# Brief: vacuum interrupter for a 12 kV contactor

## Who needs it and why
- A maker of three-phase contactors for motors and transformers needs a sealed single-pole switch, three per contactor.
- It is never opened. Service staff must see without instruments when it is worn out.

## Volume and cost
- 20,000 a year.
- A middle-priced component: cost matters, but life and tightness come first.

## Electrical duty
- 12 kV, 630 A, 50 Hz.
- Withstands 42 kV for one minute and 75 kV impulse when open.
- Carries 6.3 kA for 4 s and interrupts 6.3 kA.
- Resistance at most 60 µΩ.
- Outside, between live ends: at least 120 mm of air (the IEC 60071-2 value for 75 kV) and 125 mm of creepage.

## What the contactor gives
- A rigid flat bar with a 13.5 mm hole for an M12 bolt. It alone carries the switch.
- At the moving end, a flexible lug with a 13 mm hole and an insulating drive rod, on M12.
- A contact gap set between 5 and 7 mm by the contactor's own stop.
- A contact spring of 200 to 300 N that follows 3 mm of total contact wear.
- In a short circuit, the next pole pulls the moving end sideways with 60 N.

## Targets
- Closes by itself with at least 50 N, new or worn, up to 1,000 m altitude.
- Needs at most 150 N to hold open at the largest gap.
- Moving mass at most 0.5 kg; total at most 1.75 kg.
- Fits 85 mm diameter and 200 mm length when closed.
- 300,000 operations.
- Surroundings from −40 to +85 °C, indoors.
- Handling before installation, and bolting up with hand tools, must not harm the seal.

The designer's answer:

## What the brief asks of the bottle

The spring's 300 N and up to 100 N of air and seal force give 400 N along the moving stem. The 60 N side pull acts at the free end, while the bar holds the other end. The seal must move 7 mm to open and follow 3 mm of wear, 10 mm in all.

## Decisions

**1. One ceramic tube, 121.5 mm long.** The 120 mm air gap sets the length. A plain tube gives about 122 mm of creepage and misses 125. Seventeen ribs, from 71.5 to 75 mm diameter, bring it to about 142 mm without more length. Two shorter tubes could clamp the inner shield between them, but they add two vacuum-tight joints. I use one alumina tube with an inner ledge.

**2. Soft copper between steel and ceramic.** Stainless steel shrinks about 0.5 mm more than alumina across 66 mm after brazing (10 × 10⁻⁶ × 800 K × 66 mm). Joined directly, it would load the ceramic edge. A nickel-iron cap matches better but is magnetic, and would close an iron ring round the current. I put a 0.8 mm copper flange between each 304L cap and the ceramic. The flange belongs to an end shield, whose skirt also centres that end.

**3. Solid copper stems, plain disc contacts.** The smallest section is the moving stem's tapped and keywayed end, 241 mm², which carries 2.6 A/mm². At 20 °C the 169 mm of stem adds at most 12 µΩ (1.72 × 10⁻⁵ Ω mm × 169 / 241). This leaves 48 µΩ for contacts and joints. At 6.3 kA for 4 s that section warms by about 17 K from 85 °C ((26 A/mm²)² × 2.2 × 10⁻⁵ Ω mm × 4 s / 0.00345 J/mm³K). Slotted contacts that steer the arc suit larger fault currents; at 6.3 kA I expect a diffuse arc and use plain copper-chromium discs, 32 × 6 mm. With 1.5 mm worn off each, 3 mm is left over the seat.

**4. A bellows small enough for the drive.** It is 316L, 28.5 mm inside, 37.5 mm outside, with 22 folds of 0.1 mm wall. Air acts on a mean diameter of 33 mm: 0.1013 N/mm² × 855 mm² = 87 N. I estimate its rate at 5.4 N/mm, to be measured. At a 7 mm gap it is compressed 8 mm, so holding open takes 87 + 43 = 130 N, and 4 N more where the moving parts' weight acts against it. A mean diameter of 38 mm at the same rate would need 158 N and miss the limit.

**5. A guide that takes tilt, twist and overtravel.** The bellows must do none of these jobs.
- A glass-filled PBT bush, 40 mm long with 0.2 mm of play, holds tilt to about 0.3°. It runs dry on the nickel-plated stem.
- Two keys in the bush and three lugs in its steel seat limit twist to about 0.3° each way.
- The stem's collar meets the bush at 9 mm, which leaves 2 mm beyond the largest set gap.
- A spanner on 18 mm flats takes the bolting torque.
- A grooved mark on the stem has just gone into the bush after 3 mm of wear.

**6. A floating vapour shield.** Arc metal must not coat the ceramic's bore. A copper tube hangs from the ledge round the contacts. Tied to the fixed pole, it would put the full 75 kV across the 6.5 mm to the moving pole's metal, 11.5 kV/mm on average. Left floating, it takes a potential between the two. A second cup covers the bellows, and its rim drops into the moving end shield's well when the contacts open.

**7. A stiffened floor at the fixed end.** The side pull puts 60 N × 166 mm = 10 N m on the fixed cap. In a bare 1 mm floor, the ring between terminal and well wall would see roughly 285 MPa, above the yield of annealed 304L. A 52 mm ring, 2 mm thick, brazed beneath leaves only 2.3 mm of single sheet and brings the floor to about 30 MPa. The raised loop outside it stays flexible for heat.

## Making it at 20,000 a year

- **Ceramic:** isostatically pressed, turned green, fired. Firing shrinkage varies, so ends, mouths and ledge are ground. The ends and ledge are metallised.
- **Caps and shields:** drawn from strip. Each has one thickness and no undercut across the draw; the vapour shield's rims are rolled afterwards.
- **Holding and backing rings:** pierced and blanked in one stroke.
- **Stems:** terminal and collar cold forged on rod, then turned and tapped. This saves cutting a whole stem from bar of the largest diameter.
- **Contacts:** pressed and sintered, then turned.
- **Guide seat:** turned from hollow bar with its fits in one chucking, then milled.
- **Bush:** injection moulded with draft outside; bore and keys are broached straight.
- **Bellows:** hydroformed from thin tube, with a 3 mm cuff at each end.
- **Bought:** zirconium getter strip, M3 screws and washers.

## Closing the bottle

1. Clean and degas all vacuum-side pieces.
2. Seat the vapour shield under the ledge, add the holding ring from the other end, and curl the neck over it.
3. Build the moving end: cap, getter, guide seat, end shield, bellows, stem, bellows shield, contact. A steel master of the bush aligns the keyways with the seat's slots.
4. Build the fixed end: stem, cap, backing ring, end shield, contact.
5. Stack both ends on the ceramic with silver-copper foils. Pump out and braze shut in a vacuum furnace.
6. Plate the outer stem ends, then fit the bush, washers and screws with thread lock. The plastic never sees the furnace.
7. Condition at high voltage; test vacuum, resistance and force.

## Check against the brief

| Target | Verdict |
|---|---|
| 630 A continuous | Heating to be tested; at 60 µΩ the loss is 24 W |
| 42 kV, 75 kV impulse | To be tested, at a 5 mm gap |
| 6.3 kA for 4 s | Stem warms by about 17 K from 85 °C; its temperature after long 630 A duty, and contacts staying shut at the current peak, to be tested |
| Interrupting 6.3 kA | To be tested |
| 60 µΩ | To be tested; stems at most 12 µΩ |
| 120 mm air, 125 mm creepage | Met: 121.5 and about 142 mm |
| M12 at both ends | Met, thread 18 mm deep |
| 5 to 7 mm gap, 3 mm wear | Met: stop at 9 mm, and the bellows follows the wear |
| Closes with 50 N | Met by calculation: worn, at 1,000 m, with the moving parts' weight against it, 77 − 11 − 4 = 62 N; bellows rate to be measured |
| Holds open with 150 N | Met by calculation: 130 + 4 = 134 N at 7 mm, with the weight against it; same reservation |
| Moving mass 0.5 kg | Met: stem 0.33 + contact 0.035 + shield 0.035 = 0.40 kg |
| Total 1.75 kg | Met: 1.55 kg |
| 85 × 200 mm | Met: 75 × 178 mm closed |
| 300,000 operations | To be tested |
| −40 to +85 °C | To be tested; in the cold the bush may take 0.12 of its 0.2 mm play |
| 60 N side pull | To be tested on the fixed cap's loop |
| Visible wear | Drawn for it: the grooved mark starts 3 mm outside the bush and has gone in at 3 mm wear; the length spread of the brazed pieces is to be worked out |
| Safe handling | Overtravel and twist are limited; to be tested |
| Safe bolting | Moving end: met only with the spanner, missed without it. Fixed end: to be tested, as the round terminal has no flats to hold |
| Middle price | Not costed |

Bolting is the main weak spot. The brazing heat anneals the copper, so I limit torque to 25 N m at the fixed end and 15 N m at the moving end. Without the spanner, I estimate that about half of the 15 N m reaches the bellows, close to where it may deform. The instructions must demand the spanner. That doesn't close the miss: before release, keys and lugs must fit closer, so that clearly less of the torque reaches the bellows, or the bellows must be shown to bear it. If the fixed end fails its test, the terminal needs flats too.

design.py (build123d, millimetres) builds the pieces and their assembly, and ends with product, the parts list, where each made piece names the folder of its shop programs. Its other words: bodies: what moves as one, the first standing still; joins: how the copies of a body hold; joints: a tree, each at 0 in the pose drawn; holds_by: the pair that keeps a setting, or hand, or load; stops: copies that meet at the end of a range; springs: their two ends; order: each copy with the way it comes from, and how far; show: about six seconds of the product at work; stands: false if it is held, hung or bolted down; mounted: what a wall, door or bench holds; set: formed after fitting; part_of: the larger machine; yearly: how many are made in a year; spec: the ratings, loads, sizes and flows of such a product; tools: tool points with their payload; fills: oil, gas, sand, potting or vacuum in a vessel, not drawn; tolerances: datums, sizes and fits that matter, by piece.

FILE: design.py
"""Vacuum interrupter for a 12 kV, 630 A contactor: fixed end up, contacts closed."""

from math import radians, tan

from build123d import *


LENGTH = 178
STROKE = 6  # rated contact gap
TRAVEL = STROKE + 3  # the stem's collar meets the bush well past the largest set gap of 7
EROSION = 3  # of both contacts together
BRAZE_PLAY = 0.1  # on the diameter of a brazed seat
RUNNING_PLAY = 0.2  # of the moving stem in its bush, whose bore closes in the cold
KEY_PLAY, LUG_PLAY = 0.1, 0.04  # the keys stay free when hot; together they let the stem turn 0.3 degrees each way
EDGE, SMALL_EDGE = 0.5, 0.3
DRAW_RADIUS = 2  # inside radius of drawn sheet, in thicknesses
CURL_RADIUS = 1.5  # of the middle line of a rolled rim, in thicknesses

# Envelope
RIB_D, ROOT_D = 75, 71.5
RIB_PITCH, RIB_MARGIN = 6.5, 5.5
CREST_SHARE = 0.6  # of the pitch; the rest is the round valley
LOWER_RIBS, UPPER_RIBS = 10, 7  # with a plain band, one rib wide, between them
ENVELOPE_L = (LOWER_RIBS + UPPER_RIBS) * RIB_PITCH + 2 * RIB_MARGIN
BORE_D = 63.5
REGISTER_D, REGISTER_L = 64, 4  # ground mouths of the bore, which centre the end shields
REGISTER_PLAY = 0.6  # the copper takes it up as it grows to brazing heat
LEDGE_D, LEDGE_TOP, LEDGE_LAND = 51.5, 90, 2  # carries the vapour shield

# End caps
CAP_D, FIXED_CAP_H, MOVING_CAP_H = 67, 7, 7.5  # the last includes the copper flange under the ceramic
WELL_D, WELL_DEPTH = 56.5, 6
LOOP_R = 2.5  # outside radius of the fixed cap's bends, restruck
CAP_T, MOVING_CAP_T = 1, 0.8
BACKING_D, BACKING_T = 52, 2  # stiffens the floor of the well

# Shields
COPPER_T = 0.8
STEEL_T = 0.6
END_SHIELD_D, END_REACH = 55, 7  # their crests lie this far inside the ceramic's ends
END_SHIELD_R = 2 * COPPER_T  # of the middle line of their bends, restruck
MOVING_FLANGE_D, END_WELL_D, END_WELL_GAP = 68, 47, 1  # the moving one's floor stays clear of the cap's
VENTS, VENT_D = 4, 4
SHIELD_D, SHIELD_NECK_D, SHIELD_L = 61, 49.5, 67  # from the ledge to the centre of the mouth's curl
RING_D, RING_HOLE, RING_T = 58, 50, 1
BELLOWS_SHIELD_D, BELLOWS_SHIELD_H = 41.5, 48

# Stems and contacts
TERMINAL_D = 37.5
CAP_HOLE, SHANK_END, SHANK_TAPER = 24, 25, 4  # the fixed stem stays thick round its tapped hole
SHANK_D = CAP_HOLE - BRAZE_PLAY
GUIDE_BORE = 22
STEM_D = GUIDE_BORE - RUNNING_PLAY
SOCKET_D, SOCKET_DEPTH = 18, 1.5  # seats of the stems' necks
NECK_D = SOCKET_D - BRAZE_PLAY
COLLAR_D = 25
KEYS, KEYWAY_W, KEYWAY_FLOOR = 2, 4, 8.5  # the floors from the axis
FLATS_AF, FLATS_Z, FLATS_L = 18, 19.5, 7.5  # ISO 272 spanner size for M12, close under the bush
MARK_W, MARK_DEPTH = 0.5, 0.2  # wear mark
THREAD_D, THREAD_PITCH, THREAD_MOUTH, MOVING_MOUTH = 12, 1.75, 14, 12.5  # ISO 261 M12 in both stems
THREAD_L, CORE_D, CORE_L, DRILL_POINT = 18, 10.2, 24, 140
CONTACT_D, CONTACT_H, CONTACT_R, CONTACT_BACK_R = 32, 6, 2, 1

# Bellows and getter
BELLOWS_OD, BELLOWS_ID, BELLOWS_L, BELLOWS_FREE = 37.5, 28.5, 58, 59  # lengths over the cuffs
BELLOWS_PLY, BELLOWS_FOLDS, CUFF_L = 0.1, 22, 3
CUFF_SEAT_D, CUFF_LEAD = BELLOWS_ID - BRAZE_PLAY, 5  # on the stem a cone leads the cuff onto its seat
GETTER_L, GETTER_W, GETTER_T, GETTER_AT = 10, 4, 0.3, 28

# Guide
GUIDE_D, SEAT_H, FLANGE_T = 45, 6, 2
SEAT_BORE, BOSS_HOLE, BOSS_H = 26, 40, 4
BOSS_D = BOSS_HOLE - BRAZE_PLAY
BUSH_L, PILOT_PLAY, DRAFT = 40, 0.2, 0.75
KEY_TIP = KEYWAY_FLOOR + 0.2
SLOT_W, SLOT_DEPTH, LUG_END = 11, 2, 21.5  # a radial slot and a lug at each screw
LUG_H, POCKET_D = SLOT_DEPTH + 0.2, 7.5  # the bush seats on its lugs, and the screws' heads lie sunk in them
SCREWS, SCREW_CIRCLE, SCREW_START = 3, 34, 90
SCREW_D, SCREW_PITCH, SCREW_L, SCREW_HOLE = 3, 0.5, 6, 3.6
SCREW_THREAD_L, SCREW_CORE_L, SCREW_MOUTH = 4.5, 5.3, 3.4
HEAD_D, HEAD_H, HEX_AF = 5.7, 1.65, 2  # ISO 7380 M3
WASHER_D, WASHER_HOLE, WASHER_T = 7, 3.2, 0.5  # ISO 7089 M3

# Heights above the moving stem's end
ENVELOPE_Z = 42.5
ENVELOPE_TOP = ENVELOPE_Z + ENVELOPE_L
LEDGE_Z = ENVELOPE_Z + LEDGE_TOP
FIXED_CAP_Z = ENVELOPE_TOP + COPPER_T
WELL_Z = FIXED_CAP_Z + FIXED_CAP_H - WELL_DEPTH
MOVING_CAP_Z = ENVELOPE_Z - MOVING_CAP_H
SEAT_Z = MOVING_CAP_Z - SEAT_H
BUSH_Z = SEAT_Z + SLOT_DEPTH - LUG_H - FLANGE_T
MARK_Z = BUSH_Z - EROSION
COLLAR_Z = BUSH_Z + BUSH_L + TRAVEL
BELLOWS_Z = MOVING_CAP_Z + BOSS_H
BELLOWS_TOP = BELLOWS_Z + BELLOWS_L
CUFF_Z = BELLOWS_TOP - CUFF_L
CONTACT_Z = 107  # where the contacts meet

TERMINAL_H = LENGTH - WELL_Z
FIXED_STEM_L = LENGTH - CONTACT_Z - CONTACT_H + SOCKET_DEPTH
MOVING_STEM_L = CONTACT_Z - CONTACT_H + SOCKET_DEPTH
KEYWAY_L = COLLAR_Z + 1  # to the centre of its round end
SCREW_PLACES = PolarLocations(SCREW_CIRCLE / 2, SCREWS, SCREW_START).locations

ON_FLOOR = (Align.CENTER, Align.CENTER, Align.MIN)
OUTWARD = (Align.MIN, Align.CENTER)


def drawn_shell(middle, thickness, radii=None):
    """Round sheet of one thickness about a middle line of (r, z) corners."""
    with BuildPart() as shell:
        with BuildSketch(Plane.XZ):
            for side in (Side.LEFT, Side.RIGHT):
                with BuildLine():
                    FilletPolyline(*middle, radius=radii or (DRAW_RADIUS + 0.5) * thickness)
                    offset(amount=thickness / 2, side=side)
                make_face()
        revolve(axis=Axis.Z)
    return shell.part


def cup_line(d, height, hole, t):
    """Middle line of a cup that stands on its pierced floor."""
    wall = (d - t) / 2
    return [(hole / 2, t / 2), (wall, t / 2), (wall, height)]


def hat_line(flange_d, hole, floor=None):
    """Middle line of an end shield that stands on its flange; its floor is the crest, or is sunk to that height."""
    wall, crest = (REGISTER_D - REGISTER_PLAY - COPPER_T) / 2, END_REACH + COPPER_T / 2
    cone, well = END_SHIELD_D / 2, (END_WELL_D + COPPER_T) / 2
    centre = [(hole / 2, crest)] if floor is None else [(hole / 2, floor), (well, floor), (well, crest)]
    return [*centre, (cone, crest), (wall, crest - wall + cone), (wall, COPPER_T / 2), (flange_d / 2, COPPER_T / 2)]


def loop_line():
    """Middle line of the fixed cap: the raised loop flexes as stem and ceramic expand."""
    inner, outer, crest = (WELL_D + CAP_T) / 2, (CAP_D - CAP_T) / 2, FIXED_CAP_H - CAP_T / 2
    floor = crest - WELL_DEPTH
    return [(CAP_HOLE / 2, floor), (inner, floor), (inner, crest), (outer, crest), (outer, 0)]


def cone_line():
    """Middle line of the vapour shield's 45 degree cone, which lies under the ledge."""
    neck, wall = (SHIELD_NECK_D - COPPER_T) / 2, (SHIELD_D - COPPER_T) / 2
    apex = LEDGE_D / 2 - LEDGE_LAND - COPPER_T / 2**0.5
    return [(neck, apex - neck), (wall, apex - wall)]


FIXED_CAP_LINE = loop_line()
MOVING_CAP_LINE = cup_line(CAP_D, MOVING_CAP_H - COPPER_T, BOSS_HOLE, MOVING_CAP_T)
BELLOWS_SHIELD_LINE = cup_line(BELLOWS_SHIELD_D, BELLOWS_SHIELD_H, SOCKET_D, STEEL_T)
FIXED_END_SHIELD_LINE = hat_line(ROOT_D, CAP_HOLE)
MOVING_END_SHIELD_LINE = hat_line(MOVING_FLANGE_D, BOSS_HOLE, MOVING_CAP_T + END_WELL_GAP + 1.5 * COPPER_T - MOVING_CAP_H)


def tapped_hole(mouth, d=THREAD_D, length=THREAD_L, core=CORE_D, core_l=CORE_L):
    """A countersunk, blind tapped hole: the stems' M12, unless other sizes are given."""
    point = core / 2 / tan(radians(DRILL_POINT / 2))
    with BuildPart() as hole:
        Cone(mouth / 2, d / 2, (mouth - d) / 2, align=ON_FLOOR)
        Cylinder(d / 2, length, align=ON_FLOOR)
        Cylinder(core / 2, core_l, align=ON_FLOOR)
        with Locations((0, 0, core_l)):
            Cone(core / 2, 0, point, align=ON_FLOOR)
    return hole.part


def end_shield(middle):
    """Its flange is the soft copper ring between cap and ceramic. Skirt and hole centre that end; notches in the hole vent the room behind."""
    shell = drawn_shell(middle, COPPER_T, END_SHIELD_R)
    with BuildPart() as shield:
        add(shell)
        with PolarLocations(middle[0][0], VENTS):
            Hole(VENT_D / 2)
    return shield.part


def keyed_bore(stock=0):
    """The bush's bore with its two opposed keys, less the stock that the broach takes."""
    with BuildSketch() as bore:
        Circle(GUIDE_BORE / 2 - stock)
        with PolarLocations(KEY_TIP - stock, KEYS):
            Rectangle(KEYWAY_W, KEYWAY_W - KEY_PLAY + 2 * stock, align=OUTWARD, mode=Mode.SUBTRACT)
    return bore.sketch


def rib_wave(first, count):
    """The outline of a run of ribs, from root to root, its first crest at that height."""
    root = ROOT_D / 2
    flank = RIB_D / 2 - CREST_SHARE * (RIB_D - ROOT_D) / 2
    turns = [(flank, first + (n + side * CREST_SHARE / 2) * RIB_PITCH) for n in range(count) for side in (-1, 1)]
    start, heading = (root, first - RIB_PITCH / 2), (0, 1)
    with BuildLine() as wave:
        for end in [*turns, (root, first + (count - 0.5) * RIB_PITCH)]:
            arc = TangentArc(start, end, tangent=heading)
            start, heading = end, arc % 1
    return wave.line


def make_envelope():
    lower = rib_wave(RIB_MARGIN, LOWER_RIBS)
    upper = rib_wave(RIB_MARGIN + (LOWER_RIBS + 1) * RIB_PITCH, UPPER_RIBS)
    root, bore, ledge, land = ROOT_D / 2, BORE_D / 2, LEDGE_D / 2, LEDGE_TOP - LEDGE_LAND
    mouth = [(bore, REGISTER_L + REGISTER_D - BORE_D), (REGISTER_D / 2, REGISTER_L), (REGISTER_D / 2, 0), (root, 0)]
    with BuildPart() as envelope:
        with BuildSketch(Plane.XZ) as wall:
            with BuildLine():
                add([lower, upper])
                Line(lower @ 1, upper @ 0)
                Polyline(upper @ 1, *[(r, ENVELOPE_L - z) for r, z in mouth[::-1]], (bore, LEDGE_TOP), (ledge, LEDGE_TOP),
                         (ledge, land), (bore, land - bore + ledge), *mouth, lower @ 0)
            make_face()
            fillet(wall.vertices().filter_by_position(Axis.X, 0, bore + EDGE).filter_by_position(Axis.Y, ENVELOPE_L / 2, LEDGE_TOP + EDGE), EDGE)
            corners = wall.vertices().group_by(Axis.Y)
            chamfer(corners[0] + corners[-1], EDGE)
        revolve(axis=Axis.Z)
    return envelope.part


def make_fixed_cap():
    return drawn_shell(FIXED_CAP_LINE, CAP_T, LOOP_R - CAP_T / 2)


def make_backing_ring():
    """Brazed under the fixed cap's floor, which passes every side load on the bottle to the terminal."""
    with BuildPart() as ring:
        Cylinder(BACKING_D / 2, BACKING_T, align=ON_FLOOR)
        Hole(CAP_HOLE / 2)
    return ring.part


def make_moving_cap():
    return drawn_shell(MOVING_CAP_LINE, MOVING_CAP_T)


def make_fixed_end_shield():
    return end_shield(FIXED_END_SHIELD_LINE)


def make_moving_end_shield():
    return end_shield(MOVING_END_SHIELD_LINE)


def make_bellows_shield():
    """Only its smooth wall faces the vapour shield: with the contacts open, its rim lies out of the field, in the end shield's well."""
    return drawn_shell(BELLOWS_SHIELD_LINE, STEEL_T)


def make_vapour_shield():
    """z = 0 is the top of the ledge. The mouth is rolled in, which hides its cut edge, and the neck is curled out onto the holding ring."""
    cone = cone_line()
    (neck, _), (wall, _) = cone
    tube = drawn_shell([(neck, RING_T), *cone, (wall, -SHIELD_L)], COPPER_T)
    curl = CURL_RADIUS * COPPER_T
    rims = [((neck + curl, RING_T), (Align.CENTER, Align.MAX)), ((wall - curl, -SHIELD_L), Align.MIN)]  # a half and three quarters of a turn
    with BuildPart() as shield:
        add(tube)
        with BuildSketch(Plane.XZ):
            for centre, open_side in rims:
                with Locations(centre):
                    Circle(curl + COPPER_T / 2)
                    Circle(curl - COPPER_T / 2, mode=Mode.SUBTRACT)
                    Rectangle(4 * curl, 2 * curl, align=open_side, mode=Mode.SUBTRACT)
        revolve(axis=Axis.Z)
    return shield.part


def make_holding_ring():
    with BuildPart() as ring:
        Cylinder(RING_D / 2, RING_T, align=ON_FLOOR)
        Hole(RING_HOLE / 2)
    return ring.part


def make_fixed_stem():
    """z = 0 is the terminal's face."""
    hole = tapped_hole(THREAD_MOUTH)
    with BuildPart() as stem:
        Cylinder(TERMINAL_D / 2, TERMINAL_H, align=ON_FLOOR)
        Cylinder(NECK_D / 2, FIXED_STEM_L, align=ON_FLOOR)
        rims = stem.edges().filter_by(GeomType.CIRCLE).group_by(Axis.Z)
        chamfer([level.sort_by(SortBy.RADIUS)[-1] for level in rims], EDGE)
        Cylinder(SHANK_D / 2, SHANK_END, align=ON_FLOOR)
        with Locations((0, 0, SHANK_END)):
            Cone(SHANK_D / 2, NECK_D / 2, SHANK_TAPER, align=ON_FLOOR)
        add(hole, mode=Mode.SUBTRACT)
    return stem.part


def make_moving_stem():
    """z = 0 is the face that takes the braid and the drive rod; a spanner on the flats holds the stem while they are bolted on."""
    hole = tapped_hole(MOVING_MOUTH)
    with BuildPart() as stem:
        Cylinder(STEM_D / 2, COLLAR_Z, align=ON_FLOOR)
        Cylinder(NECK_D / 2, MOVING_STEM_L, align=ON_FLOOR)
        with BuildSketch(Plane.XZ):  # stop collar, and seat of the bellows' upper cuff
            Polygon((0, COLLAR_Z), (COLLAR_D / 2, COLLAR_Z), (COLLAR_D / 2, CUFF_Z - CUFF_LEAD), (CUFF_SEAT_D / 2, CUFF_Z),
                    (CUFF_SEAT_D / 2, BELLOWS_TOP), (0, BELLOWS_TOP), align=None)
        revolve(axis=Axis.Z)
        chamfer(stem.edges().sort_by(Axis.Z)[0], SMALL_EDGE)
        chamfer(stem.edges().sort_by(Axis.Z)[-1], EDGE)
        add(hole, mode=Mode.SUBTRACT)
        with BuildSketch(Plane.XZ):  # the wear mark has gone into the bush when the closed contacts are spent
            with Locations((STEM_D / 2, MARK_Z + MARK_W / 2)):
                Rectangle(2 * MARK_DEPTH, MARK_W)
        revolve(axis=Axis.Z, mode=Mode.SUBTRACT)
        with BuildSketch(Plane.XY.offset(FLATS_Z)):
            with PolarLocations(FLATS_AF / 2, KEYS):
                Rectangle(STEM_D, STEM_D, align=OUTWARD)
        extrude(amount=FLATS_L, mode=Mode.SUBTRACT)
        for side in (1, -1):  # a keyway at each side, open to the end
            with BuildSketch(Plane.YZ.offset(side * KEYWAY_FLOOR)):
                SlotCenterToCenter(2 * KEYWAY_L, KEYWAY_W, rotation=90)
            extrude(amount=side * STEM_D, mode=Mode.SUBTRACT)
    return stem.part


def make_contact():
    """z = 0 is the arcing face."""
    with BuildPart() as contact:
        Cylinder(CONTACT_D / 2, CONTACT_H, align=ON_FLOOR)
        fillet(contact.edges().sort_by(Axis.Z)[0], CONTACT_R)
        fillet(contact.edges().sort_by(Axis.Z)[-1], CONTACT_BACK_R)
        with Locations((0, 0, CONTACT_H)):
            Hole(SOCKET_D / 2, SOCKET_DEPTH)
    return contact.part


def make_bellows():
    with BuildPart() as bellows:
        Cylinder(BELLOWS_OD / 2, BELLOWS_L, align=ON_FLOOR)
        Hole(BELLOWS_ID / 2)
    return bellows.part


def make_guide_seat():
    """Its boss centres cap and end shield, and keeps the tapped holes blind; the spigot above takes the bellows' lower cuff."""
    hole = tapped_hole(SCREW_MOUTH, SCREW_D, SCREW_THREAD_L, SCREW_D - SCREW_PITCH, SCREW_CORE_L)
    with BuildPart() as seat:
        Cylinder(GUIDE_D / 2, SEAT_H, align=ON_FLOOR)
        for d, top in ((BOSS_D, SEAT_H + BOSS_H), (CUFF_SEAT_D, SEAT_H + BOSS_H + CUFF_L)):
            Cylinder(d / 2, top, align=ON_FLOOR)
            chamfer(seat.edges().sort_by(Axis.Z)[-1], SMALL_EDGE)
        Hole(SEAT_BORE / 2)
        chamfer(seat.edges().group_by(Axis.Z)[0], EDGE)
        with BuildSketch():
            with PolarLocations(0, SCREWS, SCREW_START):
                Rectangle(GUIDE_D, SLOT_W, align=OUTWARD)
        extrude(amount=SLOT_DEPTH, mode=Mode.SUBTRACT)
        with Locations((0, 0, SLOT_DEPTH)), Locations(*SCREW_PLACES):
            add(hole, mode=Mode.SUBTRACT)
    return seat.part


def make_guide_bush():
    """Bore and keys are broached straight from end to end. Keys and lugs lead twist from the stem to the seat, past the bellows."""
    bore = keyed_bore()
    with BuildPart() as bush:
        Cylinder(GUIDE_D / 2, FLANGE_T, align=ON_FLOOR)
        chamfer(bush.edges().sort_by(Axis.Z)[0], EDGE)
        with BuildSketch(Plane.XY.offset(FLANGE_T)):
            Circle((SEAT_BORE - PILOT_PLAY) / 2)
        extrude(amount=BUSH_L - FLANGE_T, taper=DRAFT)
        fillet(bush.edges().filter_by(GeomType.CIRCLE).group_by(Axis.Z)[-2].sort_by(SortBy.RADIUS)[0], EDGE)
        with BuildSketch(Plane.XY.offset(FLANGE_T)):
            with PolarLocations(GUIDE_BORE / 2, SCREWS, SCREW_START):
                Rectangle(LUG_END - GUIDE_BORE / 2, SLOT_W - LUG_PLAY, align=OUTWARD)
        lugs = extrude(amount=LUG_H, mode=Mode.PRIVATE)
        add([lug.chamfer(SMALL_EDGE, None, lug.edges().group_by(Axis.Z)[-1]) for lug in lugs.solids()])
        extrude(bore, BUSH_L, mode=Mode.SUBTRACT)
        chamfer([edge for end in (0, -1) for edge in bush.faces().sort_by(Axis.Z)[end].inner_wires()[0].edges()], EDGE)
        with Locations(*SCREW_PLACES):
            Cylinder(POCKET_D / 2, LUG_H, align=ON_FLOOR, mode=Mode.SUBTRACT)
            Hole(SCREW_HOLE / 2)
    return bush.part


def make_getter():
    with BuildPart() as getter:
        Box(GETTER_L, GETTER_W, GETTER_T, align=ON_FLOOR)
    return getter.part


def make_guide_screw():
    with BuildPart() as screw:
        Cylinder(HEAD_D / 2, HEAD_H, align=ON_FLOOR)
        fillet(screw.edges().sort_by(Axis.Z)[-1], 0.8 * HEAD_H)
        with BuildSketch(Plane.XY.offset(HEAD_H)):
            RegularPolygon(HEX_AF / 2, 6, major_radius=False)
        extrude(amount=-HEX_AF / 2, mode=Mode.SUBTRACT)
        with Locations((0, 0, -SCREW_L)):
            Cylinder(SCREW_D / 2, SCREW_L, align=ON_FLOOR)
    return screw.part


def make_guide_washer():
    with BuildPart() as washer:
        Cylinder(WASHER_D / 2, WASHER_T, align=ON_FLOOR)
        Hole(WASHER_HOLE / 2)
    return washer.part


if __name__ == "__main__":
    OVER = (180, 0, 0)
    contact, screw, washer = make_contact(), make_guide_screw(), make_guide_washer()
    assembly = Compound(children=[
        Location((0, 0, ENVELOPE_Z)) * make_envelope(),  # Envelope-1
        Location((0, 0, LEDGE_Z)) * make_vapour_shield(),  # Vapour shield-1
        Location((0, 0, LEDGE_Z)) * make_holding_ring(),  # Holding ring-1
        Location((0, 0, FIXED_CAP_Z), OVER) * make_fixed_end_shield(),  # Fixed end shield-1
        Location((0, 0, FIXED_CAP_Z)) * make_fixed_cap(),  # Fixed cap-1
        Location((0, 0, WELL_Z - CAP_T - BACKING_T)) * make_backing_ring(),  # Backing ring-1
        Location((0, 0, LENGTH), OVER) * make_fixed_stem(),  # Fixed stem-1
        Location((0, 0, CONTACT_Z)) * contact,  # Contact-1
        Location((0, 0, CONTACT_Z), OVER) * contact,  # Contact-2
        Location((0, 0, 0)) * make_moving_stem(),  # Moving stem-1
        Location((0, 0, BELLOWS_TOP + STEEL_T), OVER) * make_bellows_shield(),  # Bellows shield-1
        Location((0, 0, BELLOWS_Z)) * make_bellows(),  # Bellows-1
        Location((0, 0, ENVELOPE_Z - COPPER_T)) * make_moving_end_shield(),  # Moving end shield-1
        Location((0, GETTER_AT, MOVING_CAP_Z + MOVING_CAP_T)) * make_getter(),  # Getter-1
        Location((0, 0, MOVING_CAP_Z)) * make_moving_cap(),  # Moving cap-1
        Location((0, 0, SEAT_Z)) * make_guide_seat(),  # Guide seat-1
        Location((0, 0, BUSH_Z)) * make_guide_bush(),  # Guide bush-1
        *[place * Location((0, 0, BUSH_Z + LUG_H), OVER) * washer for place in SCREW_PLACES],  # Guide washer
        *[place * Location((0, 0, BUSH_Z + LUG_H - WASHER_T), OVER) * screw for place in SCREW_PLACES],  # Guide screw, thread lock
    ])

ABOVE, BELOW = [0, 0, 1], [0, 0, -1]
FLANKS, FLANK_BAND = [(1, 1), (1, -1), (-1, 1), (-1, -1)], 0.01
product = {
    "name": "Vacuum interrupter for a 12 kV, 630 A contactor",
    "yearly": 20000,
    "pieces": {
        "Envelope": {"folder": "envelope", "material": "ceramic Al2O3", "finish": "#f4f4f6 ceramic"},
        "Vapour shield": {"folder": "vapour_shield", "material": "copper OFHC", "finish": "copper", "set": True},  # only its neck is curled after fitting; the mouth is rolled before
        "Holding ring": {"folder": "holding_ring", "material": "copper OFHC", "finish": "copper"},
        "Fixed end shield": {"folder": "fixed_end_shield", "material": "copper OFHC", "finish": "copper"},
        "Fixed cap": {"folder": "fixed_cap", "material": "stainless steel 304L", "finish": "nickel"},
        "Backing ring": {"folder": "backing_ring", "material": "stainless steel 304L", "finish": "nickel"},
        # both stems are plated on their outer ends only, and are bare copper in the vacuum
        "Fixed stem": {"folder": "fixed_stem", "material": "copper OFHC", "finish": "nickel"},
        "Contact": {"folder": "contact", "material": "copper-chromium contact", "finish": "copper"},
        "Moving stem": {"folder": "moving_stem", "material": "copper OFHC", "finish": "nickel"},
        "Bellows shield": {"folder": "bellows_shield", "material": "stainless steel 304L", "finish": "nickel"},
        "Bellows": {"folder": "bellows", "material": "stainless steel 316L", "finish": "stainless steel"},
        "Moving end shield": {"folder": "moving_end_shield", "material": "copper OFHC", "finish": "copper"},
        "Moving cap": {"folder": "moving_cap", "material": "stainless steel 304L", "finish": "nickel"},
        "Guide seat": {"folder": "guide_seat", "material": "stainless steel 304L", "finish": "nickel"},
        "Guide bush": {"folder": "guide_bush", "material": "PBT-GF30 V0", "finish": "#c4c6d2 plastic"},
        "Getter": {"bought": "zirconium getter on nickel strip 10 x 4 x 0.3", "material": "nickel alloy 200", "finish": "nickel", "grams": 0.1},  # the material is that of the strip under its zirconium alloy coat
        "Guide washer": {"bought": "ISO7089 M3", "material": "stainless steel 304", "finish": "stainless steel"},
        # tightened to 0.2 N m, so that the lugs bear under 15 MPa
        "Guide screw, thread lock": {"bought": "ISO7380 M3x6", "material": "stainless steel 304", "finish": "stainless steel"},
    },
    "bodies": {"bottle": ["Envelope-1"], "stem": ["Moving stem-1", "Bellows shield-1", "Contact-2"]},
    "joins": [
        ["Getter-1", "Moving cap-1", "weld"],  # resistance spot weld, nickel strip on nickel plate
        ["Vapour shield-1", "Holding ring-1", "stake"],
        # the pieces are pickled and degassed first, and silver-copper foils lie in these joints; neither is listed
        ["Vapour shield-1", "Holding ring-1", "braze"],
        ["Holding ring-1", "Envelope-1", "braze"],
        ["Fixed end shield-1", "Envelope-1", "braze"],
        ["Fixed cap-1", "Fixed end shield-1", "braze"],
        ["Fixed stem-1", "Fixed cap-1", "braze"],
        ["Backing ring-1", "Fixed cap-1", "braze"],
        ["Contact-1", "Fixed stem-1", "braze"],
        ["Moving end shield-1", "Envelope-1", "braze"],
        ["Moving cap-1", "Moving end shield-1", "braze"],
        ["Guide seat-1", "Moving cap-1", "braze"],
        ["Bellows-1", "Guide seat-1", "braze"],  # its upper cuff is brazed likewise to Moving stem-1, on the other body
        ["Bellows shield-1", "Moving stem-1", "braze"],
        ["Contact-2", "Moving stem-1", "braze"],
    ],
    # the contactor drives the stem and stops it at 5 to 7; the rest is overtravel. Worn contacts shut up to 3 below 0
    "joints": [{"name": "stroke", "type": "slide", "on": "bottle", "moves": "stem", "at": [0, 0, BUSH_Z + BUSH_L / 2], "axis": BELOW,
                "range": [0, TRAVEL], "holds_by": "load"}],  # air pressure shuts the contacts with 87 N, and the bellows adds 5
    "stops": [
        {"joint": "stroke", "at": 0, "between": ["Contact-2", "Contact-1"]},
        {"joint": "stroke", "at": TRAVEL, "between": ["Moving stem-1", "Guide bush-1"]},
    ],
    "springs": [{"copy": "Bellows-1", "from": ["bottle", [0, 0, BELLOWS_Z]], "to": ["stem", [0, 0, BELLOWS_TOP]]}],
    "order": [
        {"group": "moving end", "steps": [
            {"put": ["Moving cap-1"]},
            {"put": ["Getter-1"], "from": ABOVE, "travel": 20},
            {"put": ["Guide seat-1"], "from": BELOW, "travel": 20},
            {"put": ["Moving end shield-1"], "from": ABOVE, "travel": 20},
            {"put": ["Bellows-1"], "from": ABOVE, "travel": 30},
            {"put": ["Moving stem-1"], "from": ABOVE, "travel": 100},  # a steel master of the bush holds its keyways true to the seat's slots until they are brazed
            {"put": ["Bellows shield-1"], "from": ABOVE, "travel": 60},
            {"put": ["Contact-2"], "from": ABOVE, "travel": 20},
        ]},
        {"group": "fixed end", "steps": [
            {"put": ["Fixed stem-1"]},
            {"put": ["Fixed cap-1"], "from": BELOW, "travel": 80},
            {"put": ["Backing ring-1"], "from": BELOW, "travel": 80},
            {"put": ["Fixed end shield-1"], "from": BELOW, "travel": 80},
            {"put": ["Contact-1"], "from": BELOW, "travel": 20},
        ]},
        {"group": "sealed bottle", "steps": [  # pumped out past waved foils under the caps, then brazed shut in the vacuum furnace
            {"put": ["Envelope-1"]},
            {"put": ["Vapour shield-1"], "from": BELOW, "travel": 110},
            {"put": ["Holding ring-1"], "from": ABOVE, "travel": 45},
            {"put": ["@moving end"], "from": BELOW, "travel": 75},
            {"put": ["@fixed end"], "from": ABOVE, "travel": 75},
        ]},
        {"put": ["@sealed bottle"]},
        {"put": ["Guide bush-1"], "from": BELOW, "travel": 75},
        {"put": [f"Guide washer-{n + 1}" for n in range(SCREWS)], "from": BELOW, "travel": 40},
        {"put": [f"Guide screw, thread lock-{n + 1}" for n in range(SCREWS)], "from": BELOW, "travel": 40},
    ],
    "show": [
        {"move": {"stroke": STROKE}, "seconds": 1},
        {"move": {"stroke": 0}, "seconds": 2},
        {"move": {"stroke": STROKE}, "seconds": 1},
        {"move": {"stroke": 0}, "seconds": 2},
    ],
    "fills": [{"in": "Envelope-1", "of": "vacuum", "litres": 0.3}],
    "stands": False,
    "mounted": ["Fixed stem-1"],
    "part_of": "vacuum contactor",
    "tolerances": {  # the flanks that keep twist from the bellows; a lug at its upper size is drawn in tight by its screw
        "Moving stem": {"features": [{"at": [x * (KEY_TIP + 1), y * KEYWAY_W / 2, BELLOWS_Z], "place": FLANK_BAND} for x, y in FLANKS]},
        "Guide bush": {"features": [{"at": [x * (KEY_TIP + 1), y * (KEYWAY_W - KEY_PLAY) / 2, BUSH_L / 2], "place": FLANK_BAND} for x, y in FLANKS]},
        "Guide seat": {"features": [{"at": [round(v, 2) for v in (place * Pos(0, y * SLOT_W / 2, SLOT_DEPTH / 2)).position], "place": LUG_PLAY / 2}
                                    for place in SCREW_PLACES for y in (1, -1)]},
    },
    "spec": {
        "volts": 12000, "amps": 630, "hz": 50, "ka": 6.3, "bil_kv": 75, "watts_lost": 24, "celsius": [-40, 85],
        "size": [RIB_D, RIB_D, LENGTH], "grams": 1550,
        "mates": [["Fixed stem-1", "M12"], ["Moving stem-1", "M12"]],  # in the annealed copper, 25 and 15 N m at most
        "swap": {"pull": [0, -1, 0], "grip": "Envelope-1", "live": False, "tools": True},
        "loads": [
            {"on": "Moving stem-1", "newtons": 400, "way": ABOVE, "at": [0, 0, 0]},  # contact spring and air, at their upper limits
            {"on": "Moving stem-1", "newtons": 60, "way": [1, 0, 0], "at": [0, 0, 0]},  # pull of the next pole in a short circuit
        ],
    },
}
